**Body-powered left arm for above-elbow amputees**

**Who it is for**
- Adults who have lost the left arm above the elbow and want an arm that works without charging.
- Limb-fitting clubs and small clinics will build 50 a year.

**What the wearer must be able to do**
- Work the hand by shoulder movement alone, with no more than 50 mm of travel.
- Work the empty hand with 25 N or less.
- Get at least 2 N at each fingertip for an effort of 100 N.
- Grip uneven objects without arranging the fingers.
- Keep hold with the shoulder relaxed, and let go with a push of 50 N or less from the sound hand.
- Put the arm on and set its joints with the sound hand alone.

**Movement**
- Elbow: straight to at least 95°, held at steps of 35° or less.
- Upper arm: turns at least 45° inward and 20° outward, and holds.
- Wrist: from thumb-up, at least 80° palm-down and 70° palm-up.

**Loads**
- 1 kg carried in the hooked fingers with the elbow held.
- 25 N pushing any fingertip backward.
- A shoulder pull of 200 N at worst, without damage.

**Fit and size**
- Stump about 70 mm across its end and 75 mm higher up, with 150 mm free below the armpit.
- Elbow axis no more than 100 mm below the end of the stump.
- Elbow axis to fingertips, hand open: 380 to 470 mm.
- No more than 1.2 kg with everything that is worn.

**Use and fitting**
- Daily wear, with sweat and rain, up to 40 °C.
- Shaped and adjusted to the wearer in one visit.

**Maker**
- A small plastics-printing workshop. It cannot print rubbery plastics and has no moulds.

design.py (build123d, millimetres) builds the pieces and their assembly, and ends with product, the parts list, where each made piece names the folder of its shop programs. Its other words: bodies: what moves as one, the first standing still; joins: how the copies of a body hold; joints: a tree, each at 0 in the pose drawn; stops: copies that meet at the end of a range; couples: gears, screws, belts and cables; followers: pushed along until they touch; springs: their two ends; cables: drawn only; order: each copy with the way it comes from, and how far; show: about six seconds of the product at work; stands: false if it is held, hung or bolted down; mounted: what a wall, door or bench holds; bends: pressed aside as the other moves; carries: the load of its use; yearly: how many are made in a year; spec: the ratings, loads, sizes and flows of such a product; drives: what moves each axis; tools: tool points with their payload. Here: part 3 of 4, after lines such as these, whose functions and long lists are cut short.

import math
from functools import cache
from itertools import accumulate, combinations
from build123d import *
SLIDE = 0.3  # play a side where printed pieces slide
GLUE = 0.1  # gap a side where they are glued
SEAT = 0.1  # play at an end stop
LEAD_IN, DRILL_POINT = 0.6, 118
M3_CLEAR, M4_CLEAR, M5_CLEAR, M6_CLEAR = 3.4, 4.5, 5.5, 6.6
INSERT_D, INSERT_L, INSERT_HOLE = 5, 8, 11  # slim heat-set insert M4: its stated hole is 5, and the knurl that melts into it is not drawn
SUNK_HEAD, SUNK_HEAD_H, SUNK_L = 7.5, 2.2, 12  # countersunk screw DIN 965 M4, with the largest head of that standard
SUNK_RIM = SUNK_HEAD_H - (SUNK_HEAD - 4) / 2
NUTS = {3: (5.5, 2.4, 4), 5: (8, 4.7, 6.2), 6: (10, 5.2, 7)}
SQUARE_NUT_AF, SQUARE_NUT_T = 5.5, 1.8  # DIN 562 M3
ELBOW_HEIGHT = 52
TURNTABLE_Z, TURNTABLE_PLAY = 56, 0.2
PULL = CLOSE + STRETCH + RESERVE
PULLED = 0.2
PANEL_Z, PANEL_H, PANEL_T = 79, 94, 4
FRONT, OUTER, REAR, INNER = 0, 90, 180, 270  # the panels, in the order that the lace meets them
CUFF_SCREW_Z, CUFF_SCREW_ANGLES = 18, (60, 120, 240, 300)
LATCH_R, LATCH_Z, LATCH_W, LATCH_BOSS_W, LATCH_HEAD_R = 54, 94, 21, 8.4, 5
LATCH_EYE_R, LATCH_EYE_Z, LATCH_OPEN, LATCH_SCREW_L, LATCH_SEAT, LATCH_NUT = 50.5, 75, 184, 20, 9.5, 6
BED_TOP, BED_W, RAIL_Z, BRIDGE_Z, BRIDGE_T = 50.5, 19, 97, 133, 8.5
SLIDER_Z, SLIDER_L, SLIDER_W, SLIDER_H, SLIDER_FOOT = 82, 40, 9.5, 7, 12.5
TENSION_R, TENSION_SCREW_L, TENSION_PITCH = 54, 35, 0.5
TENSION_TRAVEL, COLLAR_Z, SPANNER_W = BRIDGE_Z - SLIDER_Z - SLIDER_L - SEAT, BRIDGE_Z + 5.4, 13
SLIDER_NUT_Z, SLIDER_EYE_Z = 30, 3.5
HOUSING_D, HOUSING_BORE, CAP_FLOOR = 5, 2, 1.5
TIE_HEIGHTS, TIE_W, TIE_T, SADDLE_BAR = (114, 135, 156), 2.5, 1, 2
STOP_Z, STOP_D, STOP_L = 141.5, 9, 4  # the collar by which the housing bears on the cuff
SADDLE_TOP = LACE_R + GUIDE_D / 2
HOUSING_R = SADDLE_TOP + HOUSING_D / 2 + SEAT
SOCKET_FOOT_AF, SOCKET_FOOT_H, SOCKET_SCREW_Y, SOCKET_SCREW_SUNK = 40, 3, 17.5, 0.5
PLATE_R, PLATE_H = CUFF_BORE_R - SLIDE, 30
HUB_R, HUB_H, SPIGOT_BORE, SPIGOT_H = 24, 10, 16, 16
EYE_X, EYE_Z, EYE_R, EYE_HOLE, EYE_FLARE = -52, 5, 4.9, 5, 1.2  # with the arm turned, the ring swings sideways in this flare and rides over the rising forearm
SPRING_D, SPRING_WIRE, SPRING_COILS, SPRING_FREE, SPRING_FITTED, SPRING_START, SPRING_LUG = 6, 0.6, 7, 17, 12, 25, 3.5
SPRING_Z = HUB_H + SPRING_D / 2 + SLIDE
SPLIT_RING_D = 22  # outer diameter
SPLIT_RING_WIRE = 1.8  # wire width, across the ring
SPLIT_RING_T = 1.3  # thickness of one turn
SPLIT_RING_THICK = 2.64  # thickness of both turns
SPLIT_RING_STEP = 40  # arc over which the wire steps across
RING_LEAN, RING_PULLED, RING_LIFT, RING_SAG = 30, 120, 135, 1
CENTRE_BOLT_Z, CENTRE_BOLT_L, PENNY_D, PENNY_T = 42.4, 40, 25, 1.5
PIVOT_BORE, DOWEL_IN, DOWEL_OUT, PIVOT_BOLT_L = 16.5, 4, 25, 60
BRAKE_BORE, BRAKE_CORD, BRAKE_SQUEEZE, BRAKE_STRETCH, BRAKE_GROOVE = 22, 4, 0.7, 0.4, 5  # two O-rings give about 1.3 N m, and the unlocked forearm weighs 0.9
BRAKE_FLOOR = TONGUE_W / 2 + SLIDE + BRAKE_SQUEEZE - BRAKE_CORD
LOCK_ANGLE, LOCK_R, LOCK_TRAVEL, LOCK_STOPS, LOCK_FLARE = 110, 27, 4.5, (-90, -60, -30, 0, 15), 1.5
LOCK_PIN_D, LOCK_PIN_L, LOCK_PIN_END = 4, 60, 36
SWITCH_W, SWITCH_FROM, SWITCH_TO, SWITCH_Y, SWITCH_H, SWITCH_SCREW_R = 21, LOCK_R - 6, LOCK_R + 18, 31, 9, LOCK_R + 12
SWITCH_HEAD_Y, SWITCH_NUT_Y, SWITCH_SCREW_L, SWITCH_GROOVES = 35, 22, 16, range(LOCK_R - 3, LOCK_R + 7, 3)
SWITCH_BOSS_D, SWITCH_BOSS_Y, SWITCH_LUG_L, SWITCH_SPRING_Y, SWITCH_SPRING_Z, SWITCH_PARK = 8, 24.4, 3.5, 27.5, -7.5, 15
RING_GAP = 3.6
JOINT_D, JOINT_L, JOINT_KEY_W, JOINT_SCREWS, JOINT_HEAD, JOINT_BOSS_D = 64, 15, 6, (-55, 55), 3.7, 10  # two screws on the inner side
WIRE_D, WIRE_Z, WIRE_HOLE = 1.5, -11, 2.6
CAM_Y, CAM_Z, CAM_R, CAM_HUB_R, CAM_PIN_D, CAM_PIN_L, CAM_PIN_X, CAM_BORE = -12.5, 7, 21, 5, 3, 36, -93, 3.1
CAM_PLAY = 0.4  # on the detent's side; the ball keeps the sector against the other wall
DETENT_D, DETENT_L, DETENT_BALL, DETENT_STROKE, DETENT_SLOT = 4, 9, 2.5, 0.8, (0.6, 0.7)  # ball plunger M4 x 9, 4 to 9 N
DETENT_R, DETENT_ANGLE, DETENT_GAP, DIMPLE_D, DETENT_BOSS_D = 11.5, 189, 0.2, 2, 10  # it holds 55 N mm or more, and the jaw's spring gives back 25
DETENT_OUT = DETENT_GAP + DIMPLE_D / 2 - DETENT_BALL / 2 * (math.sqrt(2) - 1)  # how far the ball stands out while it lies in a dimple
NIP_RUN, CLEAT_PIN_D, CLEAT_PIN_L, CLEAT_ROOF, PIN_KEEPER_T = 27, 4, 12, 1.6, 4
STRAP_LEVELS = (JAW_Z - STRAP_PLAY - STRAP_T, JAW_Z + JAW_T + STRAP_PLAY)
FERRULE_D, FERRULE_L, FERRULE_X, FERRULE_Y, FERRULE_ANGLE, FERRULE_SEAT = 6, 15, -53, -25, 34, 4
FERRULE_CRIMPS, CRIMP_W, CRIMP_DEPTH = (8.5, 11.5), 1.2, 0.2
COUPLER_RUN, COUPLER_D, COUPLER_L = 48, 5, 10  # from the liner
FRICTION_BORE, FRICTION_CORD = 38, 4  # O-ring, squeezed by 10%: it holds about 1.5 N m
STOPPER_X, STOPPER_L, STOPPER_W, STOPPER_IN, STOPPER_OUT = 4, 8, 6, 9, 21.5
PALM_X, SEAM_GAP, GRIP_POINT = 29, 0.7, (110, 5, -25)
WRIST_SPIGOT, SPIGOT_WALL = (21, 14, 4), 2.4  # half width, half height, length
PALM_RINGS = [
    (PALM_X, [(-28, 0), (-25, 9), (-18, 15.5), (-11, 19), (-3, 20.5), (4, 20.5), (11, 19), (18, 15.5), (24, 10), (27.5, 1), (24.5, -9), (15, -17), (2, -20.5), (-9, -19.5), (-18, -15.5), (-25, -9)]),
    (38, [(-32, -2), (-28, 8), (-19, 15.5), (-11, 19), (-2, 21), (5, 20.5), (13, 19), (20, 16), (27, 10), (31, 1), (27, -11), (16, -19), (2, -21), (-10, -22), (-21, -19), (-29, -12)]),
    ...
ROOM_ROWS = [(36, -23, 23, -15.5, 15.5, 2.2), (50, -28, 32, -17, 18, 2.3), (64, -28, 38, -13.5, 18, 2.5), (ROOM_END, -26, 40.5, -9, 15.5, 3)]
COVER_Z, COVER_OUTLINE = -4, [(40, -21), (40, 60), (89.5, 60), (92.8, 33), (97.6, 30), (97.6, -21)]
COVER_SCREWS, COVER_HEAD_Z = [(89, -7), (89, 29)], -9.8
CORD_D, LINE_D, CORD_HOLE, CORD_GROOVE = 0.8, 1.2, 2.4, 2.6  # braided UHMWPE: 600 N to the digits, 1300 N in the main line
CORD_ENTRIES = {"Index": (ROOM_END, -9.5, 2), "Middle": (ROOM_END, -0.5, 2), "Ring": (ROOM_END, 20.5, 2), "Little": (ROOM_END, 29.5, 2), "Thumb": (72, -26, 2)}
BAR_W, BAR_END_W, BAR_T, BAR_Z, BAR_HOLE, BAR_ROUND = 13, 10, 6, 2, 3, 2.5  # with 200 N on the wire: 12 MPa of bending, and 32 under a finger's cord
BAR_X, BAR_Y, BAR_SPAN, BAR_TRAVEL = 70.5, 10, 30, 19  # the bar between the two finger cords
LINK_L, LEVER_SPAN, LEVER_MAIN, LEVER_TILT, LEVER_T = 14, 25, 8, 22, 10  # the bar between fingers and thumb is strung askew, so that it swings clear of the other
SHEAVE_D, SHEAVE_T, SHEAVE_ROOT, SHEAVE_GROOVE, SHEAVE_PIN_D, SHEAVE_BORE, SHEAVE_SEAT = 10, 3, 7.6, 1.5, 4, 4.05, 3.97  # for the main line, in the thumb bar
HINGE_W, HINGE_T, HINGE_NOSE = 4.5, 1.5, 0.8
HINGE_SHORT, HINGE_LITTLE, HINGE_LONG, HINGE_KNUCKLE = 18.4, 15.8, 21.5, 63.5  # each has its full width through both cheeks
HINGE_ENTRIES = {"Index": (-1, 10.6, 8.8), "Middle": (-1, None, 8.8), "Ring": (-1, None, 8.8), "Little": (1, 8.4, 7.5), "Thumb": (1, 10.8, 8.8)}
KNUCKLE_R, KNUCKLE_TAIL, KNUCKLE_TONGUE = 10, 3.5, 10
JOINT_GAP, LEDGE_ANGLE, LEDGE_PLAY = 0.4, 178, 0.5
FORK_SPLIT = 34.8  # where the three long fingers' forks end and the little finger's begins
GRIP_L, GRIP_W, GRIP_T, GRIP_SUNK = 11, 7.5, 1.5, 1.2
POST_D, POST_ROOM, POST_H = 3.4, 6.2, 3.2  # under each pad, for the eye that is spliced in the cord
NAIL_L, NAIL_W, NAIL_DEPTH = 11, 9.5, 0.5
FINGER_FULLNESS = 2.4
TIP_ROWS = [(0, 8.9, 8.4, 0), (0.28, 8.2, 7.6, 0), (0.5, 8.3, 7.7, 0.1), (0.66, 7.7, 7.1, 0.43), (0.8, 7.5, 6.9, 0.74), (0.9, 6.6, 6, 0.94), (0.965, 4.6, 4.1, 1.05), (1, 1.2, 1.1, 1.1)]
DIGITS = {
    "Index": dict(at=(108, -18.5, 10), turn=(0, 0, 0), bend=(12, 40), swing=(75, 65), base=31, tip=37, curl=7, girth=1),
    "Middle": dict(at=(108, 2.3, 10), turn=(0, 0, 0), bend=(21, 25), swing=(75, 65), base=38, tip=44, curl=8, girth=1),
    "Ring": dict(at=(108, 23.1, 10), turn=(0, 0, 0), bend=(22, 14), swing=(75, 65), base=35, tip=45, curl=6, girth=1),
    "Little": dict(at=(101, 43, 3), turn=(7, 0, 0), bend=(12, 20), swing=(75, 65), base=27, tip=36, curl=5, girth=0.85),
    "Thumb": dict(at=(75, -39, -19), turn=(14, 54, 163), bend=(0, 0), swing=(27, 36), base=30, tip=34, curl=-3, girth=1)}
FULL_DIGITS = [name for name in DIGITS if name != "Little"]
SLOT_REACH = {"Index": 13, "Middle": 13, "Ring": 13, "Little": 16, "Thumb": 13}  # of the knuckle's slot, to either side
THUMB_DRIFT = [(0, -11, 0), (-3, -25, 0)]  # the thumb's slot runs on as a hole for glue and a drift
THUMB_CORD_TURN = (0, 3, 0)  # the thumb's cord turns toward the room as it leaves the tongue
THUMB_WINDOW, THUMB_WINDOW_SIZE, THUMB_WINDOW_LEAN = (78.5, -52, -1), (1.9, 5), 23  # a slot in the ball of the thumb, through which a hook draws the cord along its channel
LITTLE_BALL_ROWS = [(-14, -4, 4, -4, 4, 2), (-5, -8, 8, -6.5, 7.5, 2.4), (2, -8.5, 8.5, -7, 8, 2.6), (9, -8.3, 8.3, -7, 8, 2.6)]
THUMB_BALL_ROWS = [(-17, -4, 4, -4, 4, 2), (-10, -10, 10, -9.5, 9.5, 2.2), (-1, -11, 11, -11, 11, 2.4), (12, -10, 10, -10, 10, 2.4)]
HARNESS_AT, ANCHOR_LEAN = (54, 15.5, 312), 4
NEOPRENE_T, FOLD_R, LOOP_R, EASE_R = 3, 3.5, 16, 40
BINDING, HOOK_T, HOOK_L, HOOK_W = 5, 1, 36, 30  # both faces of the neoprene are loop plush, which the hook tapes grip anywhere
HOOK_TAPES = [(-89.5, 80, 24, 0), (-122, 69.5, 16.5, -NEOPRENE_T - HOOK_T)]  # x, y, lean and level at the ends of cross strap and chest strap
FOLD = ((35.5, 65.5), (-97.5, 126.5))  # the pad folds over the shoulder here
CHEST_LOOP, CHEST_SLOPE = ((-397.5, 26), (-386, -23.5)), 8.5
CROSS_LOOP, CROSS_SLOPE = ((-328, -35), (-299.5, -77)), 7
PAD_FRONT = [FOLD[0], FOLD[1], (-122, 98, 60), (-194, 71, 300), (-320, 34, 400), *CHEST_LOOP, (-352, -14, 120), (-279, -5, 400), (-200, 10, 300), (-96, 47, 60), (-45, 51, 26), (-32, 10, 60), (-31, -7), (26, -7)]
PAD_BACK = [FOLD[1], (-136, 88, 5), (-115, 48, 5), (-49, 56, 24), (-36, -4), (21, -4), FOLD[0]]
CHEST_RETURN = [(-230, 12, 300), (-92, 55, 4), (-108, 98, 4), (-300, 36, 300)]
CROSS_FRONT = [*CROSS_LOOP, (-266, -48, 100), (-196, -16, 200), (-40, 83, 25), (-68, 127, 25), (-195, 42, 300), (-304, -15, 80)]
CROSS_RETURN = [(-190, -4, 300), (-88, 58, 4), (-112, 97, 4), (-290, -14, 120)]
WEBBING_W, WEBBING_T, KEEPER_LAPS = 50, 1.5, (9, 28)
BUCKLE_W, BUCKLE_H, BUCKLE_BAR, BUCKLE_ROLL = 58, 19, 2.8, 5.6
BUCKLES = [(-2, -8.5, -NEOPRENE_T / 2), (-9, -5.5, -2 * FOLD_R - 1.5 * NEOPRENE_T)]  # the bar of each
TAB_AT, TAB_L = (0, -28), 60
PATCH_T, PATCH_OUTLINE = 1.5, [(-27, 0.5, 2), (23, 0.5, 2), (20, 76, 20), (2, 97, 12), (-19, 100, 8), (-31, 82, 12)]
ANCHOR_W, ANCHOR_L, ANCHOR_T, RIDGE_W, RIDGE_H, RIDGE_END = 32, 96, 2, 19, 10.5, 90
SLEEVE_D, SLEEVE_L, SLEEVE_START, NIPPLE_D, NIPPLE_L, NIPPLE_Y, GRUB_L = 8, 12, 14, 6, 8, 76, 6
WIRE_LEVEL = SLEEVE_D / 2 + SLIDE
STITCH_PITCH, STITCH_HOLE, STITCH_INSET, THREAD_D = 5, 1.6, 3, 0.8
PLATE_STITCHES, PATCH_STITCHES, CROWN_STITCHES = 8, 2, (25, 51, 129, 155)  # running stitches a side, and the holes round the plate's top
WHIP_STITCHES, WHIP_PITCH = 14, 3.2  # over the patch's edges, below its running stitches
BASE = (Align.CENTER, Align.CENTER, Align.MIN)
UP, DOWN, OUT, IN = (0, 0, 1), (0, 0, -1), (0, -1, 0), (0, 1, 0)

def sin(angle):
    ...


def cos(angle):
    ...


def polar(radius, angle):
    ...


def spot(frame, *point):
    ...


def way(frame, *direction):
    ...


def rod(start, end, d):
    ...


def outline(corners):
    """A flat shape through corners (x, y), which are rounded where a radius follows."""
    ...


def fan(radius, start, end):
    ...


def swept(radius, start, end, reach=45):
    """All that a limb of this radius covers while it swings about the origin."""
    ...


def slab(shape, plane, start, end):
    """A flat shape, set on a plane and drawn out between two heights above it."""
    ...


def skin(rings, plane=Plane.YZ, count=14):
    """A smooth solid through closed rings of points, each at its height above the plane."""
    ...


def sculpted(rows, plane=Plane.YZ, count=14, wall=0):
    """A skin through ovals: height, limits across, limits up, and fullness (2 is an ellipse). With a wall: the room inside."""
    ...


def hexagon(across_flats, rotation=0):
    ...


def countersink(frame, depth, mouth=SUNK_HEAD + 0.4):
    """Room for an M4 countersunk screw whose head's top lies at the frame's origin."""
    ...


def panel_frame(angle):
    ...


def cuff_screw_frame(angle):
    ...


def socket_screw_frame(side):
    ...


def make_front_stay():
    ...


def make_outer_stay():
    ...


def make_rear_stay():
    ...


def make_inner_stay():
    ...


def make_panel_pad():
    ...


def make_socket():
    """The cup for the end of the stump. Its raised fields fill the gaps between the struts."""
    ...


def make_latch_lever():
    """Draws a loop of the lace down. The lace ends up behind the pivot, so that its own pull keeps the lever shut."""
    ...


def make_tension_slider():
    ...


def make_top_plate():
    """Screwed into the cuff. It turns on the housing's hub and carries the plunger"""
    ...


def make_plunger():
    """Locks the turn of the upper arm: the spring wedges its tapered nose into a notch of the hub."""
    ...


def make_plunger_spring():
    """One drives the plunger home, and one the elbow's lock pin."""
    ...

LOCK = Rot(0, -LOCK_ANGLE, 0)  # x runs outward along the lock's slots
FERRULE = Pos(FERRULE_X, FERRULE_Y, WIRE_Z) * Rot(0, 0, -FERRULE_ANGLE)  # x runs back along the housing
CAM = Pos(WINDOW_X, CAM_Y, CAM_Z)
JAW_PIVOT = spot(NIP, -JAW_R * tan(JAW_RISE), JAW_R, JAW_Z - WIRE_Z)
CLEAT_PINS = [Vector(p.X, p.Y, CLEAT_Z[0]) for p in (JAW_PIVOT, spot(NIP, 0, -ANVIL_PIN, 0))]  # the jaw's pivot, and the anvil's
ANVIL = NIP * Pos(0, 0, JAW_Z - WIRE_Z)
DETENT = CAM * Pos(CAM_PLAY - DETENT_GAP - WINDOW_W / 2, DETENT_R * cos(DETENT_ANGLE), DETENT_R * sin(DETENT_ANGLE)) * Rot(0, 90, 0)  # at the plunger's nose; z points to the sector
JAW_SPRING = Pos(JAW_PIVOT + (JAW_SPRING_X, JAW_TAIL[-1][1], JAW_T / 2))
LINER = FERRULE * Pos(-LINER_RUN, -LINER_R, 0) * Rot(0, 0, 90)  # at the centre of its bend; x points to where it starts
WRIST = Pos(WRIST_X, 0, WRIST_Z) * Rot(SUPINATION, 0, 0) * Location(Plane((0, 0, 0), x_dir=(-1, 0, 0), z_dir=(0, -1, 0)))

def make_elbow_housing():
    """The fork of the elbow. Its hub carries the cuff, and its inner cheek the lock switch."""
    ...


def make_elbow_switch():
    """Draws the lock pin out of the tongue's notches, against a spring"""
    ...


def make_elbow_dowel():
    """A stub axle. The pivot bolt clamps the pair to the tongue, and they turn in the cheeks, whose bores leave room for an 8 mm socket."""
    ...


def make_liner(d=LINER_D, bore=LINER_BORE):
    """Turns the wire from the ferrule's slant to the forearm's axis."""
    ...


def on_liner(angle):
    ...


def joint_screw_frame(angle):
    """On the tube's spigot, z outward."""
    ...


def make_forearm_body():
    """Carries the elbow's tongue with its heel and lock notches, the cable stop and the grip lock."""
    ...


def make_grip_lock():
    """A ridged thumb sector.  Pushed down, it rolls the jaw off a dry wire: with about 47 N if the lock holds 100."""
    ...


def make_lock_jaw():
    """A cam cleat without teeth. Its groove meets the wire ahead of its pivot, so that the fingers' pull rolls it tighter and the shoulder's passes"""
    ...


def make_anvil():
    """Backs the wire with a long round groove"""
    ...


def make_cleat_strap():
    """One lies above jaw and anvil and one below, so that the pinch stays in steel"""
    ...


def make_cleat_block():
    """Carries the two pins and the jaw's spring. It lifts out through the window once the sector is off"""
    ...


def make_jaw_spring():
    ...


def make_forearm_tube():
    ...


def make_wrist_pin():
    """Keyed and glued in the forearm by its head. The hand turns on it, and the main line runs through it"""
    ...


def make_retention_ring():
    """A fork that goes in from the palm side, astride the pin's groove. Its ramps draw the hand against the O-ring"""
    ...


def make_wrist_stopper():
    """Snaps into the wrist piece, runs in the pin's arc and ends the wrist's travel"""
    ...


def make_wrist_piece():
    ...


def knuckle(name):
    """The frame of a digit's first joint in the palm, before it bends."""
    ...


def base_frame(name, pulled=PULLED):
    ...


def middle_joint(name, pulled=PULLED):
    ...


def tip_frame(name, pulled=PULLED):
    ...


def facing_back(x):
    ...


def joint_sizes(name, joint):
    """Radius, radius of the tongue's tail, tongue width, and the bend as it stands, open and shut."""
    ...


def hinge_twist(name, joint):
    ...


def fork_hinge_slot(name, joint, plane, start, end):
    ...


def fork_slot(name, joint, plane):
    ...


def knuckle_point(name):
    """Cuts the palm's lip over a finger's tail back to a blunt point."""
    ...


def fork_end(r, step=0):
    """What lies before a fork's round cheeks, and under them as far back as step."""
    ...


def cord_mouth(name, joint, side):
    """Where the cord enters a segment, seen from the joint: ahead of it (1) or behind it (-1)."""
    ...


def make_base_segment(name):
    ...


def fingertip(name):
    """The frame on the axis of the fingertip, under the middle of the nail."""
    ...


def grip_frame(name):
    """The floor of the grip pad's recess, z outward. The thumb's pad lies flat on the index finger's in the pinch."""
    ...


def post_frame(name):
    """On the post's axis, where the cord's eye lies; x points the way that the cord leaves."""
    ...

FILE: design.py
def make_tip_segment(name):
    digit = DIGITS[name]
    length, girth, curl = digit["tip"], digit["girth"], digit["curl"]
    r = joint_sizes(name, 1)[0]
    rows = [(share * length, -w * girth, w * girth, -h * girth - bent * curl, h * girth - bent * curl, FINGER_FULLNESS) for share, w, h, bent in TIP_ROWS]
    with BuildPart() as segment:
        add(sculpted([(-r - 1, *rows[0][1:]), *rows], count=20))
        add(slab(fork_end(r), facing_back(0), -20, 20), mode=Mode.SUBTRACT)
        add(fork_slot(name, 1, facing_back(0)), mode=Mode.SUBTRACT)
        add(fork_hinge_slot(name, 1, facing_back(0), -20, 20), mode=Mode.SUBTRACT)
        with BuildPart(mode=Mode.SUBTRACT):  # the nail lies a little below the skin
            with BuildSketch(Plane(fingertip(name) * Pos(1.5, 0, 0))):
                RectangleRounded(NAIL_L * girth, NAIL_W * girth, 3.5 * girth)
            extrude(amount=12)
            crown = 6.4 * girth - NAIL_DEPTH
            add(rod(spot(fingertip(name), -12, 0, crown - 9), spot(fingertip(name), 12, 0, crown - 10), 19), mode=Mode.SUBTRACT)
        if name in ("Index", "Thumb"):  # a flat, so that the pads meet first
            add(rod(spot(grip_frame(name), 0, 0, GRIP_T / 2), spot(grip_frame(name), 0, 0, 5), 1.6 * GRIP_L), mode=Mode.SUBTRACT)
        with BuildSketch(Plane(grip_frame(name))):
            SlotOverall(GRIP_L + 2 * GLUE, GRIP_W + 2 * GLUE)
        extrude(amount=5, mode=Mode.SUBTRACT)
        with BuildSketch(Plane(grip_frame(name))):
            Circle(POST_ROOM / 2)
            Circle(POST_D / 2, mode=Mode.SUBTRACT)
        extrude(amount=-POST_H, mode=Mode.SUBTRACT)
        start, end = cord_mouth(name, 1, 1), spot(post_frame(name), POST_ROOM / 2 - CORD_D / 2, 0, 0)
        add(rod(start - (end - start).normalized() * 3, end, CORD_HOLE), mode=Mode.SUBTRACT)
    return segment.part


@cache
def make_index_base():
    return make_base_segment("Index")


@cache
def make_index_tip():
    return make_tip_segment("Index")


@cache
def make_middle_base():
    return make_base_segment("Middle")


@cache
def make_middle_tip():
    return make_tip_segment("Middle")


@cache
def make_ring_base():
    return make_base_segment("Ring")


@cache
def make_ring_tip():
    return make_tip_segment("Ring")


@cache
def make_little_base():
    return make_base_segment("Little")


@cache
def make_little_tip():
    return make_tip_segment("Little")


@cache
def make_thumb_base():
    return make_base_segment("Thumb")


@cache
def make_thumb_tip():
    return make_tip_segment("Thumb")


def make_hinge(length):
    """Return spring of a joint: a flat rubbery bar that twists. Pliers push it in nose first and wind it through the tongue; glued in both cheeks, it keeps the trunnions in their seats."""
    half = HINGE_W / 2
    with BuildPart() as bar:
        with BuildSketch():
            side = [(half, 0), (half, length - HINGE_NOSE), (half - HINGE_NOSE, length)]
            add(outline([*side, *((-x, y) for x, y in reversed(side))]))
        extrude(amount=HINGE_T / 2, both=True)
    return bar.part


@cache
def make_knuckle_hinge():
    """One bar serves the three long fingers: the walls between their forks hold it, so that each twists its own stretch."""
    return make_hinge(HINGE_KNUCKLE)


@cache
def make_long_hinge():
    return make_hinge(HINGE_LONG)


@cache
def make_short_hinge():
    return make_hinge(HINGE_SHORT)


@cache
def make_little_hinge():
    return make_hinge(HINGE_LITTLE)


@cache
def make_grip_pad():
    with BuildPart() as pad:
        with BuildSketch():
            SlotOverall(GRIP_L, GRIP_W)
        extrude(amount=GRIP_T)
    return pad.part


# ================================================================ palm
def cord_channel(name):
    """Both ends of a cord's straight channel through the palm: in the room, and at the digit's fork."""
    return Vector(CORD_ENTRIES[name]), spot(knuckle(name), *(cord_mouth(name, 0, -1) - (THUMB_CORD_TURN if name == "Thumb" else (0, 0, 0))))


def thumb_cord_turn():
    return spot(knuckle("Thumb"), *(cord_mouth("Thumb", 0, -1) + (3.5, 0, 0)))


@cache
def palm_shell():
    with BuildPart() as shell:
        add(skin(PALM_RINGS, count=24))
        add(sculpted(ROOM_ROWS, count=7), mode=Mode.SUBTRACT)
    return shell.part


@cache
def make_palm():
    width, height, _ = WRIST_SPIGOT
    with BuildPart() as palm:
        add(palm_shell())
        add(sculpted(THUMB_BALL_ROWS, count=7).moved(knuckle("Thumb")))
        add(sculpted(LITTLE_BALL_ROWS, count=5).moved(knuckle("Little")))
        with BuildSketch(Plane.XY.offset(COVER_Z)):  # the cover's bed
            with Locations(COVER_OUTLINE[0]):
                Rectangle(90, 90, align=Align.MIN)
        extrude(amount=-30, mode=Mode.SUBTRACT)
        with BuildSketch(Plane.YZ.offset(PALM_X)):
            Ellipse(width + GLUE, height + GLUE)
        extrude(amount=ROOM_ROWS[0][0] + 1 - PALM_X, mode=Mode.SUBTRACT)
        side = {name: Plane(knuckle(name) * Location(Plane.XZ)) for name in DIGITS}
        split = DIGITS["Index"]["at"][1] - FORK_SPLIT
        add(slab(fork_end(KNUCKLE_R), side["Index"], -80, 20), mode=Mode.SUBTRACT)
        add(slab(fork_end(KNUCKLE_R, KNUCKLE_R + JOINT_GAP), side["Index"], split, 20), mode=Mode.SUBTRACT)
        r = joint_sizes("Little", 0)[0]
        add(slab(fork_end(r, r + JOINT_GAP), side["Little"], -20, r + 0.8), mode=Mode.SUBTRACT)
        r, _, _, _, opened, shut = joint_sizes("Thumb", 0)
        with BuildSketch(side["Thumb"]):  # the thumb swings clear of the web
            add(swept(r + JOINT_GAP, -shut, -opened, 3 * r))
            Polygon((0, 0), (0.7 * r, 2 * r), (-2 * r, 2 * r), (-2 * r, -2 * r), (0, -2 * r), align=None, mode=Mode.SUBTRACT)
            Circle(r, mode=Mode.SUBTRACT)
        extrude(amount=r + 2, both=True, mode=Mode.SUBTRACT)
        for name in DIGITS:
            add(fork_slot(name, 0, side[name]), mode=Mode.SUBTRACT)
            if name != "Thumb":
                add(knuckle_point(name), mode=Mode.SUBTRACT)
            inside, mouth = cord_channel(name)
            run = (mouth - inside).normalized()
            add(rod(inside - run * 4, mouth + run * 3, CORD_HOLE), mode=Mode.SUBTRACT)
        add(rod(thumb_cord_turn(), cord_channel("Thumb")[1], CORD_HOLE + 1), mode=Mode.SUBTRACT)
        run = sum(cord_channel("Thumb"), Vector()) / 2 - THUMB_WINDOW
        with BuildSketch(Plane(THUMB_WINDOW, x_dir=run.cross(Vector(UP)), z_dir=run)):
            Rectangle(*THUMB_WINDOW_SIZE, rotation=THUMB_WINDOW_LEAN)
        extrude(amount=run.length, mode=Mode.SUBTRACT)
        # each slot goes right through, so that its bar can be glued at both ends, and driven out
        for name in DIGITS:
            add(fork_hinge_slot(name, 0, side[name], -SLOT_REACH[name], SLOT_REACH[name]), mode=Mode.SUBTRACT)
        add(rod(*THUMB_DRIFT, CORD_HOLE).moved(knuckle("Thumb")), mode=Mode.SUBTRACT)
        add([rod((x, y, COVER_Z), (x, y, COVER_Z + INSERT_HOLE), INSERT_D) for x, y in COVER_SCREWS], mode=Mode.SUBTRACT)
    return palm.part


def cover_screw_frame(x, y):
    return Pos(x, y, COVER_HEAD_Z) * Rot(180, 0, 0)


@cache
def make_palm_cover():
    with BuildPart() as cover:
        add(palm_shell())
        with BuildSketch(Plane.XY.offset(COVER_Z)):
            add(outline(COVER_OUTLINE))
            offset(amount=-0.2, kind=Kind.INTERSECTION)
        extrude(amount=-30, mode=Mode.INTERSECT)
        add([countersink(cover_screw_frame(x, y), SUNK_L) for x, y in COVER_SCREWS], mode=Mode.SUBTRACT)
    return cover.part


def make_whippletree_bar(stations, thickness, holes):
    """Deepest at its middle hole. The cords are tied in loops round it, so that they pull in its plane and no knot has to stop in a hole."""
    first, middle, last = stations
    with BuildPart() as bar:
        with BuildSketch(Plane.XY.offset(-thickness / 2)):
            for end in (first, last):
                lean = math.degrees(math.asin((BAR_W - BAR_END_W) / 2 / (end - middle)))
                side = [Vector(0, y) + polar(width / 2, lean) for y, width in ((middle, BAR_W), (end, BAR_END_W))]
                add(outline([*side, *(Vector(-p.X, p.Y) for p in reversed(side))]))
            for y, width in zip(stations, (BAR_END_W, BAR_W, BAR_END_W)):
                with Locations((0, y)):
                    Circle(width / 2)
        extrude(amount=thickness)
        chamfer(bar.edges().filter_by(Plane.XY), LEAD_IN)
        with Locations([(0, y, thickness / 2) for y in holes]):
            Hole(BAR_HOLE / 2)
        fillet([edge for edge in bar.edges(Select.LAST).filter_by(GeomType.CIRCLE) if edge.is_closed], BAR_ROUND)  # saddles for the cords
    return bar.part


@cache
def make_finger_bar():
    """Shares the pull between the two pairs of fingers"""
    holes = (-BAR_SPAN / 2, 0, BAR_SPAN / 2)
    return make_whippletree_bar(holes, BAR_T, holes)


@cache
def make_thumb_bar():
    """Takes the main line on a sheave, and shares its pull between the finger bar and the thumb. The pocket's wall keeps a slack line in the groove"""
    room = SHEAVE_D + 2 * SLIDE
    with BuildPart() as bar:
        add(make_whippletree_bar((-LEVER_SPAN, -LEVER_MAIN, 0), LEVER_T, (-LEVER_SPAN, 0)))
        with BuildSketch():
            with Locations(Vector(0, -LEVER_MAIN) + polar(BAR_W / 2, 180 + LEVER_TILT / 2)):
                SlotCenterToCenter(BAR_W, room, rotation=LEVER_TILT / 2)
        extrude(amount=SHEAVE_T / 2 + SLIDE, both=True, mode=Mode.SUBTRACT)
        with Locations((0, -LEVER_MAIN, LEVER_T / 2)):
            Hole(SHEAVE_SEAT / 2)
    return bar.part


@cache
def make_sheave():
    """Turns on a steel pin, on a film of grease"""
    r, centre = SHEAVE_D / 2, (SHEAVE_ROOT + SHEAVE_GROOVE) / 2
    with BuildPart() as sheave:
        with BuildSketch(Plane.XZ):
            with Locations((SHEAVE_BORE / 2, 0)):
                Rectangle(r - SHEAVE_BORE / 2, SHEAVE_T, align=(Align.MIN, Align.CENTER))
            with Locations(((centre + r) / 2, 0)):
                SlotCenterToCenter(r - centre, SHEAVE_GROOVE, mode=Mode.SUBTRACT)
        revolve(axis=Axis.Z)
    return sheave.part


# ================================================================ harness
ANCHOR = Pos(0, 0, PATCH_T) * Rot(0, 0, ANCHOR_LEAN)
# line of the fold, level of the strap's face before and after it, slope and outline of the leg that comes back
CHEST = (CHEST_LOOP, 0, -NEOPRENE_T - HOOK_T, CHEST_SLOPE, CHEST_RETURN)
CROSS = (CROSS_LOOP, NEOPRENE_T + HOOK_T, -2 * FOLD_R, CROSS_SLOPE, CROSS_RETURN)


def fold_plane(line):
    """Across a fold: x leads back into the sheet, y toward its face, and heights run along the fold."""
    run = (Vector(line[1]) - Vector(line[0])).normalized()
    return Plane(line[0], x_dir=(-run.Y, run.X, 0), z_dir=run)


def fold(line, level, radius, angle):
    with BuildSketch() as section:
        with Locations((0, level - NEOPRENE_T - radius)):
            add(fan(radius + NEOPRENE_T, 90, 90 + angle))
            Circle(radius, mode=Mode.SUBTRACT)
    return slab(section.sketch, fold_plane(line), 0, math.dist(*line))


def return_run(level, end_level, slope):
    """Length of the sloping stretch between a strap's loop and the place where it lies flat again."""
    rise = end_level - (level - NEOPRENE_T - 2 * LOOP_R)
    return (rise - (LOOP_R + EASE_R + NEOPRENE_T) * (1 - cos(slope))) / sin(slope)


def return_outline(line, corners):
    start, end = (tuple(Vector(p) + fold_plane(line).x_dir * 4)[:2] for p in line)
    return [*line, end, *corners, start]


def strap_loop(line, level, end_level, slope, corners):
    """A strap's loop, and the leg that comes back behind it into the fold of the pad."""
    down = polar(1, slope - 90)
    start = Vector(0, level - NEOPRENE_T - LOOP_R) + down * LOOP_R
    ease = start + polar(return_run(level, end_level, slope), slope)
    flat = ease + down * (EASE_R + NEOPRENE_T) + Vector(0, EASE_R + NEOPRENE_T)
    with BuildPart() as leg:
        with BuildSketch(fold_plane(line)):
            with BuildLine():
                Polyline(ease + down * NEOPRENE_T, start + down * NEOPRENE_T, start, ease)
                RadiusArc(ease, flat, EASE_R + NEOPRENE_T)
                Polyline(flat, flat + (200, 0), flat + (200, -NEOPRENE_T), flat + (0, -NEOPRENE_T))
                RadiusArc(ease + down * NEOPRENE_T, flat + (0, -NEOPRENE_T), EASE_R)
            make_face()
        extrude(amount=150, both=True)
        add(slab(outline(return_outline(line, corners)), Plane.XY, -60, 20), mode=Mode.INTERSECT)
        add(fold(line, level, LOOP_R, 180 + slope))
    return leg.part


@cache
def make_shoulder_pad():
    """Neoprene: it folds over the shoulder and runs out into the chest strap."""
    with BuildPart() as pad:
        add(slab(outline(PAD_FRONT), Plane.XY, -NEOPRENE_T, 0))
        add(fold(FOLD, 0, FOLD_R, 180))
        add(slab(outline(PAD_BACK), Plane.XY, -2 * (FOLD_R + NEOPRENE_T), -2 * FOLD_R - NEOPRENE_T))
        add(strap_loop(*CHEST))
    return pad.part


@cache
def make_cross_strap():
    with BuildPart() as strap:
        add(slab(outline(CROSS_FRONT), Plane.XY, HOOK_T, HOOK_T + NEOPRENE_T))
        add(strap_loop(*CROSS))
    return strap.part


@cache
def make_hook_tape():
    """Sewn to a strap's free end. Pressed on further along, it sets the loop to the wearer's chest."""
    with BuildPart() as tape:
        with BuildSketch():
            RectangleRounded(HOOK_L, HOOK_W, 2)
        extrude(amount=HOOK_T)
    return tape.part


@cache
def make_buckle_keeper():
    """Webbing that is folded round a buckle's bar and sewn to both faces of the pad."""
    r = NEOPRENE_T / 2
    with BuildPart() as keeper:
        with BuildSketch(Plane.YZ):
            add(fan(r + WEBBING_T, 90, 270))
            Circle(r, mode=Mode.SUBTRACT)
            for lap, level in zip(KEEPER_LAPS, (r, -r - WEBBING_T)):
                with Locations((0, level)):
                    Rectangle(lap, WEBBING_T, align=Align.MIN)
        extrude(amount=WEBBING_W / 2, both=True)
    return keeper.part


@cache
def make_arm_tab():
    half = WEBBING_W / 2
    with BuildPart() as tab:
        with BuildSketch():
            add(outline([(-half, 0, half - 1), (half, 0, half - 1), (half, TAB_L, 3), (-half, TAB_L, 3)]))
        extrude(amount=NEOPRENE_T)
    return tab.part


def stitch_row(start, end, stitches):
    run = (Vector(end) - Vector(start)).normalized()
    return [Vector(start) + run * STITCH_PITCH * (k + 1) for k in range(2 * stitches)]


def plate_holes():
    x = ANCHOR_W / 2 - STITCH_INSET
    crown = [Vector(0, ANCHOR_L - ANCHOR_W / 2) + polar(x, angle) for angle in CROWN_STITCHES]
    return [hole for side in (-1, 1) for hole in stitch_row((side * x, 0), (side * x, ANCHOR_L), PLATE_STITCHES)] + crown


def patch_rows():
    """Along each edge of the patch: the way out over it, the way along it, the holes of the whip stitches and those of the running stitches."""
    for start, end, side in ((PATCH_OUTLINE[0], PATCH_OUTLINE[-1], -1), (PATCH_OUTLINE[1], PATCH_OUTLINE[2], 1)):
        first, run = Vector(start[0] - side * STITCH_INSET, start[1]), (Vector(end[:2]) - Vector(start[:2])).normalized()
        whipped = [first + run * (STITCH_PITCH + k * WHIP_PITCH) for k in range(WHIP_STITCHES)]
        yield Vector(side, 0), run, whipped, stitch_row(whipped[-1], whipped[-1] + run, PATCH_STITCHES)


@cache
def make_anchor_patch():
    with BuildPart() as patch:
        with BuildSketch():
            add(outline(PATCH_OUTLINE))
            with Locations([hole for _, _, whipped, running in patch_rows() for hole in whipped + running]):
                Circle(STITCH_HOLE / 2, mode=Mode.SUBTRACT)
        extrude(amount=PATCH_T)
    return patch.part


@cache
def make_anchor_plate():
    """Holds the wire's nipple and slides on the housing's sleeve, so that the shoulder draws the wire out.

    To set the drive's length on the wearer, the fitter slackens the nipple's screw, draws the wire's tail until the fingers begin to move, and tightens it."""
    sleeve_end, nipple_end = SLEEVE_START + SLEEVE_L + PULL + SEAT, NIPPLE_Y + NIPPLE_L + SLIDE
    with BuildPart() as plate:
        with BuildSketch():
            half = ANCHOR_W / 2
            add(outline([(-half, 1, 4), (half, 1, 4), (half, ANCHOR_L, half - 1), (-half, ANCHOR_L, half - 1)]))
            with Locations(plate_holes()):
                Circle(STITCH_HOLE / 2, mode=Mode.SUBTRACT)
        extrude(amount=ANCHOR_T)
        for level, width, start, end in ((ANCHOR_T, RIDGE_W, 8, RIDGE_END), (RIDGE_H, RIDGE_W - 7, 12, RIDGE_END - 2)):
            with BuildSketch(Plane.XY.offset(level)):
                with Locations((0, (start + end) / 2)):
                    RectangleRounded(width, end - start, width / 2 - 1)
        loft()
        fillet(plate.faces().sort_by(Axis.Z)[-1].edges(), 2)
        # channels for housing, sleeve, wire and nipple, open toward the patch and roofed at 45 degrees
        for d, start, end in ((HOUSING_D, 0, SLEEVE_START), (SLEEVE_D, SLEEVE_START - SEAT, sleeve_end), (WIRE_D, sleeve_end, NIPPLE_Y), (NIPPLE_D, NIPPLE_Y, nipple_end), (WIRE_D, nipple_end, RIDGE_END)):
            with BuildSketch(Plane.XZ.offset(-start)):
                with Locations((0, WIRE_LEVEL)):
                    RegularPolygon(d / 2 + SLIDE, 8, major_radius=False, rotation=22.5)
                    Rectangle(d + 2 * SLIDE, WIRE_LEVEL, align=(Align.CENTER, Align.MAX))
            extrude(amount=start - end, mode=Mode.SUBTRACT)
        grub = Vector(0, NIPPLE_Y + NIPPLE_L / 2, WIRE_LEVEL)  # the nipple's screw stands in this hole, so that it can't roll away from the key
        add(rod(grub, grub + (RIDGE_W, 0, 0), M3_CLEAR), mode=Mode.SUBTRACT)
    return plate.part


# ================================================================ bought parts
def make_screw(d, length, head_d, head_h, key, domed=False):
    with BuildPart() as screw:
        Cylinder(head_d / 2, head_h, align=BASE)
        fillet(screw.edges().sort_by(Axis.Z)[-1], 0.7 * head_h if domed else d / 10)
        add(slab(hexagon(key), Plane.XY, 0.4 * head_h, head_h), mode=Mode.SUBTRACT)
        add(rod((0, 0, -length), (0, 0, 0), d))
        chamfer(screw.edges().sort_by(Axis.Z)[0], d / 10)
    return screw.part


def make_button_screw(length):
    return make_screw(3, length, 5.7, 1.65, 2, domed=True)


def make_o_ring(bore, cord):
    with BuildPart() as ring:
        Torus((bore + cord) / 2, cord / 2)
    return ring.part


def make_detent_body():
    """The sleeve of a ball plunger. Its nose lies at z = 0."""
    r = DETENT_BALL / 2
    lip = 0.12 * r
    with BuildPart() as body:
        Cylinder(DETENT_D / 2, DETENT_L, align=(Align.CENTER, Align.CENTER, Align.MAX))
        chamfer(body.edges().filter_by(GeomType.CIRCLE), 0.08 * DETENT_D)
        add(rod((0, 0, 0), (0, 0, -lip), 2 * math.sqrt(r * r - (r - DETENT_STROKE - lip) ** 2) + 0.08), mode=Mode.SUBTRACT)  # rolled in, keeps the ball
        add(rod((0, 0, -lip), (0, 0, -lip - 0.6 * DETENT_L), DETENT_BALL + 0.1), mode=Mode.SUBTRACT)  # room for the spring
        with Locations((0, 0, -DETENT_L)):
            Box(2 * DETENT_D, *DETENT_SLOT, align=BASE, mode=Mode.SUBTRACT)
    return body.part


def make_detent_ball():
    with BuildPart() as ball:
        with Locations((0, 0, DETENT_STROKE - DETENT_BALL / 2)):
            Sphere(DETENT_BALL / 2)
    return ball.part


def make_square_nut():
    with BuildPart() as nut:
        Box(SQUARE_NUT_AF, SQUARE_NUT_AF, SQUARE_NUT_T, align=BASE)
        Hole(1.5)
    return nut.part


def make_wire_nipple():
    with BuildPart() as nipple:
        add(make_washer(WIRE_D + 0.2, NIPPLE_D, NIPPLE_L))
        add(rod((0, 0, NIPPLE_L / 2), (NIPPLE_D, 0, NIPPLE_L / 2), 3), mode=Mode.SUBTRACT)
    return nipple.part


def make_grub_screw():
    with BuildPart() as screw:
        Cylinder(1.5, GRUB_L, align=(Align.CENTER, Align.CENTER, Align.MAX))
        chamfer(screw.edges().sort_by(Axis.Z)[0], 0.36)
        add(slab(hexagon(1.5), Plane.XY, -2, 0), mode=Mode.SUBTRACT)
    return screw.part


def make_nut(d, locking=True):
    flats, height, whole = NUTS[d]
    with BuildPart() as nut:
        add(slab(hexagon(flats), Plane.XY, 0, height))
        if locking:
            Cylinder(0.47 * flats, whole, align=BASE)
        Hole(d / 2)
    return nut.part


def make_washer(bore, d, thickness):
    with BuildPart() as washer:
        Cylinder(d / 2, thickness, align=BASE)
        Hole(bore / 2)
    return washer.part


def make_dowel_pin(d, length):
    with BuildPart() as pin:
        Cylinder(d / 2, length, align=BASE)
        chamfer(pin.edges().filter_by(GeomType.CIRCLE), d / 10)
    return pin.part


def make_end_cap(d, length, crimps=()):
    """A cup for the end of the Bowden housing, with a hole for the wire in its floor at z = 0."""
    with BuildPart() as cap:
        Cylinder(d / 2, length, align=BASE)
        chamfer(cap.edges().sort_by(Axis.Z)[0], 0.4)
        with Locations((0, 0, length)):
            CounterBoreHole(HOUSING_BORE / 2, HOUSING_D / 2, length - CAP_FLOOR)
        for height in crimps:
            with BuildSketch(Plane.XZ):
                with Locations((d / 2, height)):
                    Ellipse(CRIMP_DEPTH, CRIMP_W / 2)
            revolve(axis=Axis.Z, mode=Mode.SUBTRACT)
    return cap.part


def make_countersunk_screw():
    r = SUNK_HEAD / 2
    with BuildPart() as screw:
        with BuildSketch(Plane.XZ):
            Polygon((0, 0), (r, 0), (r, -SUNK_RIM), (2, -SUNK_HEAD_H), (2, 0.4 - SUNK_L), (1.6, -SUNK_L), (0, -SUNK_L), align=None)
        revolve(axis=Axis.Z)
        for plane in (Plane.XZ, Plane.YZ):  # cross recess
            with BuildSketch(plane):
                Polygon((-2.2, 0), (-0.6, -2.3), (0.6, -2.3), (2.2, 0), align=None)
            extrude(amount=0.45, both=True, mode=Mode.SUBTRACT)
    return screw.part


def make_insert():
    with BuildPart() as insert:
        Cylinder(INSERT_D / 2, INSERT_L, align=(Align.CENTER, Align.CENTER, Align.MAX))
        Hole(2)
    return insert.part


def make_centre_bolt():
    with BuildPart() as bolt:
        add(slab(hexagon(NUTS[6][0]), Plane.XY, 0, 4))
        add(rod((0, 0, -CENTRE_BOLT_L), (0, 0, 0), 6))
        chamfer(bolt.edges().sort_by(Axis.Z)[0], 0.6)
    return bolt.part

def make_pull_ring():
    mean = (SPLIT_RING_D - SPLIT_RING_WIRE) / 2
    with BuildPart() as ring:
        for turn, start in ((0, SPLIT_RING_STEP / 2 + 2), (1, SPLIT_RING_STEP / 2)):
            with BuildSketch(Plane.XZ.rotated((0, 0, start))):
                with Locations((mean, SPLIT_RING_T / 2 + turn * (SPLIT_RING_THICK - SPLIT_RING_T))):
                    RectangleRounded(SPLIT_RING_WIRE, SPLIT_RING_T, 0.3 * SPLIT_RING_T)
            revolve(axis=Axis.Z, revolution_arc=358 - SPLIT_RING_STEP)
        for k in range(7):  # the wire steps from the lower turn up to the upper one
            rise = (k / 6) ** 2 * (3 - k / 3)
            with BuildSketch(Plane.XZ.rotated((0, 0, (k / 6 - 0.5) * SPLIT_RING_STEP))):
                with Locations((mean, SPLIT_RING_T / 2 + rise * (SPLIT_RING_THICK - SPLIT_RING_T))):
                    RectangleRounded(SPLIT_RING_WIRE, SPLIT_RING_T, 0.3 * SPLIT_RING_T)
        loft()
    return ring.part


def make_cable_tie():
    """Closed round the housing and the bar of a saddle; the housing's axis is z."""
    r, back = HOUSING_D / 2 + SEAT, SADDLE_TOP - SADDLE_BAR - HOUSING_R
    with BuildPart() as tie:
        with BuildSketch():
            for grow, mode in ((TIE_T, Mode.ADD), (0, Mode.SUBTRACT)):
                Circle(r + grow, mode=mode)
                Rectangle(grow - back, 2 * (r + grow), align=(Align.MAX, Align.CENTER), mode=mode)
        extrude(amount=TIE_W / 2, both=True)
        with Locations((-0.5, -r - 1.8 - TIE_T / 2, 0)):
            Box(5, 3.6, 4.7)
    return tie.part


def make_buckle():
    with BuildPart() as buckle:
        with BuildSketch():
            with Locations((0, (BUCKLE_BAR - BUCKLE_H) / 2)):
                RectangleRounded(BUCKLE_W, BUCKLE_H, 4)
            with Locations((0, -BUCKLE_BAR / 2)):
                RectangleRounded(WEBBING_W + 3, BUCKLE_H - BUCKLE_BAR - 5, 1.4, align=(Align.CENTER, Align.MAX), mode=Mode.SUBTRACT)
        extrude(amount=BUCKLE_BAR / 2, both=True)
        fillet(buckle.edges().filter_by(Plane.XY), 1.2)
        roll = (BUCKLE_BAR + BUCKLE_ROLL) / 2 - BUCKLE_H + SEAT  # the thick bar round which a strap turns
        add(rod((-WEBBING_W / 2, roll, 0), (WEBBING_W / 2, roll, 0), BUCKLE_ROLL))
    return buckle.part


# ================================================================ places
ARM = Pos(0, 0, ELBOW_HEIGHT)
CUFF = ARM * Pos(0, 0, TURNTABLE_Z + TURNTABLE_PLAY)
HAND = ARM * WRIST
HARNESS = ARM * Pos(HARNESS_AT) * Rot(90, 0, 0)
LATCH = CUFF * panel_frame(FRONT) * Pos(LATCH_R, 0, LATCH_Z)
TENSIONER = CUFF * panel_frame(OUTER)
RING = CUFF * Pos(EYE_X, 0, EYE_Z) * Rot(0, 90 - RING_LEAN, 0)  # x runs down through the ring
WIRE_TOP = HARNESS * ANCHOR * Pos(0, 0, WIRE_LEVEL)
SLEEVE_TOP = SLEEVE_START + SLEEVE_L + (1 - PULLED) * PULL
LINER_END = spot(ARM * on_liner(FERRULE_ANGLE), 0, 0, 0)
COUPLER = Location(Plane(LINER_END, z_dir=spot(HAND, PALM_X, 0, 0) - LINER_END)) * Pos(0, 0, COUPLER_RUN)  # z points to the wrist
FINGER_BAR = HAND * Pos(BAR_X, BAR_Y, BAR_Z)
THUMB_BAR = FINGER_BAR * Pos(-LINK_L, 0, 0) * Rot(0, 0, -LEVER_TILT)
SHEAVE = THUMB_BAR * Pos(0, -LEVER_MAIN, 0)
STRAP = ARM * Location(Plane((JAW_PIVOT.X, JAW_PIVOT.Y, 0), x_dir=CLEAT_PINS[1] - CLEAT_PINS[0], z_dir=UP))
STAYS = {FRONT: "Front stay-1", OUTER: "Outer stay-1", REAR: "Rear stay-1", INNER: "Inner stay-1"}
TO_Y, FROM_Y, TO_X = Rot(-90, 0, 0), Rot(90, 0, 0), Rot(0, 90, 0)  # turn a part's z that way


def joint_frame(name, joint):
    return HAND * (middle_joint(name) if joint else knuckle(name))


def hinge_place(name, joint):
    mean, (side, *ends) = 0.48 * hinge_twist(name, joint), HINGE_ENTRIES[name]
    fork = tip_frame(name) * Rot(0, -mean, 0) if joint else knuckle(name) * Rot(0, mean, 0)
    return HAND * fork * Pos(0, side * ends[joint], 0) * Rot(0, 90, 0) * Rot(0, 0, 90 + 90 * side)


def housing_stem():
    """Points and headings of the Bowden housing from its sleeve down through the ties."""
    top = [(spot(WIRE_TOP, 0, y, 0), way(WIRE_TOP, 0, -1, 0)) for y in (SLEEVE_TOP - CAP_FLOOR, -BUCKLE_H)]
    return top + [(spot(CUFF, HOUSING_R, 0, z), Vector(DOWN)) for z in (TIE_HEIGHTS[-1] + 10, TIE_HEIGHTS[0] - TIE_W)]


def make_bowden_housing():
    """The stretch that the ties hold still, in the cuff's frame. Below them it bends with the joints, and runs on as a cable."""
    (a, down), (b, _), (c, plumb), (d, _) = ((point - CUFF.position, heading) for point, heading in housing_stem())
    with BuildPart() as housing:
        with BuildLine():
            Line(a, b)
            Spline(b, c, tangents=(down, plumb))
            Line(c, d)
        with BuildSketch(Plane(a, z_dir=down)):
            Circle(HOUSING_D / 2)
            Circle(HOUSING_BORE / 2, mode=Mode.SUBTRACT)
        sweep()
    return housing.part


if __name__ == "__main__":
    sunk_screw, insert, lock_nut_m3, cleat_pin = make_countersunk_screw(), make_insert(), make_nut(3), make_dowel_pin(CLEAT_PIN_D, CLEAT_PIN_L)
    washer_m5, brake_ring, cable_tie, buckle = make_washer(5.3, 10, 1), make_o_ring(BRAKE_BORE, BRAKE_CORD), make_cable_tie(), make_buckle()
    assembly = Compound(children=[
        CUFF * panel_frame(FRONT) * make_front_stay(),  # Front stay-1
        CUFF * panel_frame(OUTER) * make_outer_stay(),  # Outer stay-1
        CUFF * panel_frame(REAR) * make_rear_stay(),  # Rear stay-1
        CUFF * panel_frame(INNER) * make_inner_stay(),  # Inner stay-1
        *[CUFF * panel_frame(angle) * Pos(0, 0, PANEL_Z) * make_panel_pad() for angle in (FRONT, OUTER, REAR, INNER)],  # Panel pad
        CUFF * Pos(0, 0, PLATE_H) * make_socket(),  # Socket-1
        LATCH * make_latch_lever(),  # Latch lever-1
        LATCH * Pos(0, LATCH_SEAT, 0) * TO_Y * make_button_screw(LATCH_SCREW_L),  # Latch screw-1
        LATCH * Pos(0, -LATCH_NUT, 0) * FROM_Y * lock_nut_m3,  # Lock nut M3-1
        TENSIONER * Pos(0, 0, SLIDER_Z) * make_tension_slider(),  # Tension slider-1
        TENSIONER * Pos(TENSION_R, 0, BRIDGE_Z + BRIDGE_T) * make_button_screw(TENSION_SCREW_L),  # Tension screw-1
        TENSIONER * Pos(TENSION_R, 0, COLLAR_Z) * Rot(180, 0, 0) * lock_nut_m3,  # Lock nut M3-2
        TENSIONER * Pos(TENSION_R, 0, SLIDER_Z + SLIDER_NUT_Z) * make_nut(3, locking=False),  # Tension nut-1
        *[CUFF * panel_frame(REAR) * Pos(HOUSING_R, 0, z) * cable_tie for z in TIE_HEIGHTS],  # Cable tie
        CUFF * make_top_plate(),  # Top plate-1
        *[CUFF * panel_frame(angle) * Pos(PLATE_R - 0.2, 0, CUFF_SCREW_Z) * TO_X * insert for angle in CUFF_SCREW_ANGLES],  # Insert
        *[CUFF * panel_frame(FRONT) * cuff_screw_frame(angle) * sunk_screw for angle in CUFF_SCREW_ANGLES],  # Countersunk screw
        CUFF * make_plunger(),  # Plunger-1
        CUFF * Pos(-SPRING_START - SPRING_FITTED, 0, SPRING_Z) * TO_X * make_plunger_spring(),  # Plunger spring-1
        RING * Pos((SPLIT_RING_D - SPLIT_RING_WIRE) / 2 + RING_SAG, 0, -SPLIT_RING_THICK / 2) * make_pull_ring(),  # Pull ring-1
        ARM * make_elbow_housing(),  # Elbow housing-1
        ARM * Pos(0, 0, CENTRE_BOLT_Z) * Rot(180, 0, 0) * make_centre_bolt(),  # Centre bolt-1
        CUFF * Pos(0, 0, SPIGOT_H + TURNTABLE_PLAY) * make_washer(6.4, PENNY_D, PENNY_T),  # Centre washer-1
        CUFF * Pos(0, 0, SPIGOT_H + TURNTABLE_PLAY + PENNY_T) * make_nut(6),  # Centre nut-1
        ARM * LOCK * make_elbow_switch(),  # Elbow switch-1
        ARM * LOCK * Pos(LOCK_R, LOCK_PIN_END, 0) * FROM_Y * make_dowel_pin(LOCK_PIN_D, LOCK_PIN_L),  # Lock pin-1
        ARM * LOCK * Pos(SWITCH_SCREW_R, SWITCH_HEAD_Y, 0) * TO_Y * make_button_screw(SWITCH_SCREW_L),  # Switch screw-1
        ARM * LOCK * Pos(LOCK_R, SWITCH_SPRING_Y, SWITCH_SPRING_Z) * TO_X * make_plunger_spring(),  # Plunger spring-2
        ARM * LOCK * Pos(SWITCH_SCREW_R, SWITCH_NUT_Y, 0) * FROM_Y * make_square_nut(),  # Switch nut-1
        ARM * make_forearm_body(),  # Forearm body-1
        *[ARM * turn * Pos(0, 0, BRAKE_FLOOR + (BRAKE_CORD - BRAKE_SQUEEZE) / 2) * brake_ring for turn in (FROM_Y, TO_Y)],  # Brake ring
        *[ARM * turn * Pos(0, 0, DOWEL_IN) * make_elbow_dowel() for turn in (FROM_Y, TO_Y)],  # Elbow dowel
        *[ARM * turn * Pos(0, 0, DOWEL_OUT) * washer_m5 for turn in (FROM_Y, TO_Y)],  # Pivot washer
        ARM * FROM_Y * Pos(0, 0, DOWEL_OUT + 1) * make_screw(5, PIVOT_BOLT_L, 8.5, 5, 4),  # Pivot bolt-1
        ARM * TO_Y * Pos(0, 0, DOWEL_OUT + 1) * make_nut(5),  # Pivot nut-1
        ARM * CAM * make_grip_lock(),  # Grip lock-1
        ARM * Pos(CAM_PIN_X, CAM_Y, CAM_Z) * TO_X * make_dowel_pin(CAM_PIN_D, CAM_PIN_L),  # Grip lock pin-1
        ARM * DETENT * make_detent_body(),  # Detent body-1
        ARM * DETENT * Pos(0, 0, DETENT_OUT - DETENT_STROKE) * make_detent_ball(),  # Detent ball-1
        ARM * make_cleat_block(),  # Cleat block-1
        ARM * Pos(JAW_PIVOT) * make_lock_jaw(),  # Lock jaw-1
        ARM * ANVIL * make_anvil(),  # Anvil-1
        *[STRAP * Pos(0, 0, level) * make_cleat_strap() for level in STRAP_LEVELS],  # Cleat strap
        *[ARM * Pos(pin) * cleat_pin for pin in CLEAT_PINS],  # Cleat pin
        ARM * JAW_SPRING * TO_Y * make_jaw_spring(),  # Jaw spring-1
        ARM * LINER * make_liner(),  # Liner-1
        ARM * FERRULE * TO_X * make_end_cap(FERRULE_D, FERRULE_L, FERRULE_CRIMPS),  # Ferrule-1
        ARM * make_forearm_tube(),  # Forearm tube-1
        COUPLER * make_washer(WIRE_D + 0.2, COUPLER_D, COUPLER_L),  # Coupler-1
        HAND * Pos(-RING_GAP / 2, 0, 0) * TO_X * make_o_ring(FRICTION_BORE, FRICTION_CORD),  # Friction ring-1
        HAND * make_wrist_pin(),  # Wrist pin-1
        HAND * make_wrist_piece(),  # Wrist piece-1
        HAND * make_retention_ring(),  # Retention ring-1
        HAND * Pos(STOPPER_X, 0, 0) * make_wrist_stopper(),  # Wrist stopper-1
        HAND * make_palm(),  # Palm-1
        HAND * make_palm_cover(),  # Palm cover-1
        *[HAND * Pos(x, y, COVER_Z) * Rot(180, 0, 0) * insert for x, y in COVER_SCREWS],  # Insert
        *[HAND * cover_screw_frame(x, y) * sunk_screw for x, y in COVER_SCREWS],  # Countersunk screw
        *[CUFF * Pos(0, side * SOCKET_SCREW_Y, PLATE_H - SOCKET_FOOT_H) * insert for side in (-1, 1)],  # Insert
        *[CUFF * Pos(0, 0, PLATE_H) * socket_screw_frame(side) * sunk_screw for side in (-1, 1)],  # Countersunk screw
        *[ARM * joint_screw_frame(angle) * Pos(0, 0, -0.2) * insert for angle in JOINT_SCREWS],  # Insert
        *[ARM * joint_screw_frame(angle) * Pos(0, 0, JOINT_HEAD) * sunk_screw for angle in JOINT_SCREWS],  # Countersunk screw
        ARM * DETENT * Pos(0, 0, DETENT_GAP - CAM_PLAY - INSERT_L) * Rot(180, 0, 0) * insert,  # Insert-11
        FINGER_BAR * make_finger_bar(),  # Finger bar-1
        THUMB_BAR * make_thumb_bar(),  # Thumb bar-1
        SHEAVE * make_sheave(),  # Sheave-1
        SHEAVE * Pos(0, 0, -LEVER_T / 2) * make_dowel_pin(SHEAVE_PIN_D, LEVER_T),  # Sheave pin-1
        HAND * base_frame("Index") * make_index_base(),  # Index base-1
        HAND * tip_frame("Index") * make_index_tip(),  # Index tip-1
        HAND * base_frame("Middle") * make_middle_base(),  # Middle base-1
        HAND * tip_frame("Middle") * make_middle_tip(),  # Middle tip-1
        HAND * base_frame("Ring") * make_ring_base(),  # Ring base-1
        HAND * tip_frame("Ring") * make_ring_tip(),  # Ring tip-1
        HAND * base_frame("Little") * make_little_base(),  # Little base-1
        HAND * tip_frame("Little") * make_little_tip(),  # Little tip-1
        HAND * base_frame("Thumb") * make_thumb_base(),  # Thumb base-1
        HAND * tip_frame("Thumb") * make_thumb_tip(),  # Thumb tip-1
        hinge_place("Index", 0) * make_knuckle_hinge(),  # Knuckle hinge-1
        hinge_place("Little", 0) * make_long_hinge(),  # Long hinge-1
        hinge_place("Thumb", 0) * make_long_hinge(),  # Long hinge-2
        *[hinge_place(name, 1) * make_short_hinge() for name in FULL_DIGITS],  # Short hinge
        hinge_place("Little", 1) * make_little_hinge(),  # Little hinge-1
        *[HAND * tip_frame(name) * grip_frame(name) * make_grip_pad() for name in DIGITS],  # Grip pad
        HARNESS * make_shoulder_pad(),  # Shoulder pad-1
        HARNESS * make_cross_strap(),  # Cross strap-1
        *[HARNESS * Pos(x, y, level) * Rot(0, 0, lean) * make_hook_tape() for x, y, lean, level in HOOK_TAPES],  # Hook tape
        *[HARNESS * Pos(bar) * make_buckle_keeper() for bar in BUCKLES],  # Buckle keeper
        *[HARNESS * Pos(bar) * buckle for bar in BUCKLES],  # Buckle
        HARNESS * Pos(*TAB_AT, BUCKLES[1][2] - 1.5 * NEOPRENE_T - WEBBING_T) * make_arm_tab(),  # Arm tab-1
        HARNESS * make_anchor_patch(),  # Anchor patch-1
        HARNESS * ANCHOR * make_anchor_plate(),  # Anchor plate-1
        WIRE_TOP * Pos(0, SLEEVE_TOP, 0) * FROM_Y * make_end_cap(SLEEVE_D, SLEEVE_L),  # Guide sleeve-1
        CUFF * make_bowden_housing(),  # Bowden housing-1
        CUFF * Pos(HOUSING_R, 0, STOP_Z - STOP_L) * make_washer(HOUSING_D, STOP_D, STOP_L),  # Stop collar-1
        WIRE_TOP * Pos(0, NIPPLE_Y, 0) * TO_Y * make_wire_nipple(),  # Wire nipple-1
        WIRE_TOP * Pos(WIRE_D / 2 + GRUB_L, NIPPLE_Y + NIPPLE_L / 2, 0) * TO_X * make_grub_screw(),  # Nipple screw-1
    ])

GREY, SILVER, BLACK = "#4a4b4b plastic", "#9a9a9c plastic", "#161616 plastic"
BALL_PLUNGER = "ball plunger M4 x 9, slot, steel, 4 to 9 N"


def made(name, material, finish, **more):
    return {name: {"folder": name.lower().replace(" ", "_"), "material": material, "finish": finish, **more}}


pieces = {
    **made("Front stay", "PLA", SILVER), **made("Outer stay", "PLA", SILVER), **made("Rear stay", "PLA", SILVER), **made("Inner stay", "PLA", SILVER),
    **made("Socket", "PLA", BLACK), **made("Panel pad", "foam", "black foam"),
    **made("Latch lever", "PETG", BLACK), **made("Tension slider", "PLA", SILVER), **made("Top plate", "PETG", GREY),
    **made("Plunger", "PETG", BLACK), **made("Plunger spring", "stainless steel 304", "stainless steel"),
    **made("Elbow housing", "PETG", GREY), **made("Elbow switch", "PETG", BLACK), **made("Elbow dowel", "PETG", BLACK),
    **made("Forearm body", "PETG", GREY), **made("Grip lock", "PETG", BLACK), **made("Cleat block", "PETG", GREY), **made("Forearm tube", "PETG", GREY),
    **made("Lock jaw", "stainless steel 420", "stainless steel"), **made("Jaw spring", "stainless steel 304", "stainless steel"),
    **made("Anvil", "stainless steel 304", "stainless steel"), **made("Cleat strap", "stainless steel 304", "stainless steel"),
    **made("Wrist pin", "PETG", GREY), **made("Wrist piece", "PETG", GREY),
    **made("Retention ring", "PETG", GREY), **made("Wrist stopper", "PETG", GREY), **made("Palm", "PETG", GREY), **made("Palm cover", "PETG", GREY),
    **made("Finger bar", "PETG", GREY), **made("Thumb bar", "PETG", GREY), **made("Sheave", "brass C360", "brass"),
    **{k: v for name in DIGITS for k, v in (made(f"{name} base", "PETG", GREY) | made(f"{name} tip", "PETG", BLACK)).items()},
    **{k: v for size in ("Knuckle", "Long", "Short", "Little") for k, v in made(f"{size} hinge", "rubber", "black rubber").items()},
    **made("Grip pad", "rubber EPDM", "black rubber"),
    **made("Shoulder pad", "foam", "black fabric"), **made("Cross strap", "foam", "black fabric"), **made("Arm tab", "foam", "black fabric"),  # cloth-faced neoprene
    **made("Buckle keeper", "fabric", "black fabric"), **made("Hook tape", "fabric", "black fabric"), **made("Anchor patch", "leather", "black fabric"), **made("Anchor plate", "PETG", BLACK),
    "Countersunk screw": {"bought": "countersunk screw DIN 965 M4 x 12, head 7.5, cross recess, locking patch", "material": "stainless steel", "finish": "stainless steel", "grams": 1.3,
                          "threads": [{"male": True, "d": 4, "pitch": 0.7, "from": [0, 0, -SUNK_HEAD_H], "to": [0, 0, -SUNK_L]}]},
    "Insert": {"bought": f"INSERT M4x{INSERT_L}"},
    "Latch screw": {"bought": f"ISO7380 M3x{LATCH_SCREW_L}", "finish": "brass"}, "Lock nut M3": {"bought": "ISO10511 M3"},
    "Tension screw": {"bought": f"ISO7380 M3x{TENSION_SCREW_L}", "finish": "stainless steel"}, "Tension nut": {"bought": "ISO4032 M3"},
    "Centre bolt": {"bought": f"ISO4017 M6x{CENTRE_BOLT_L}"}, "Centre nut": {"bought": "ISO7040 M6"},
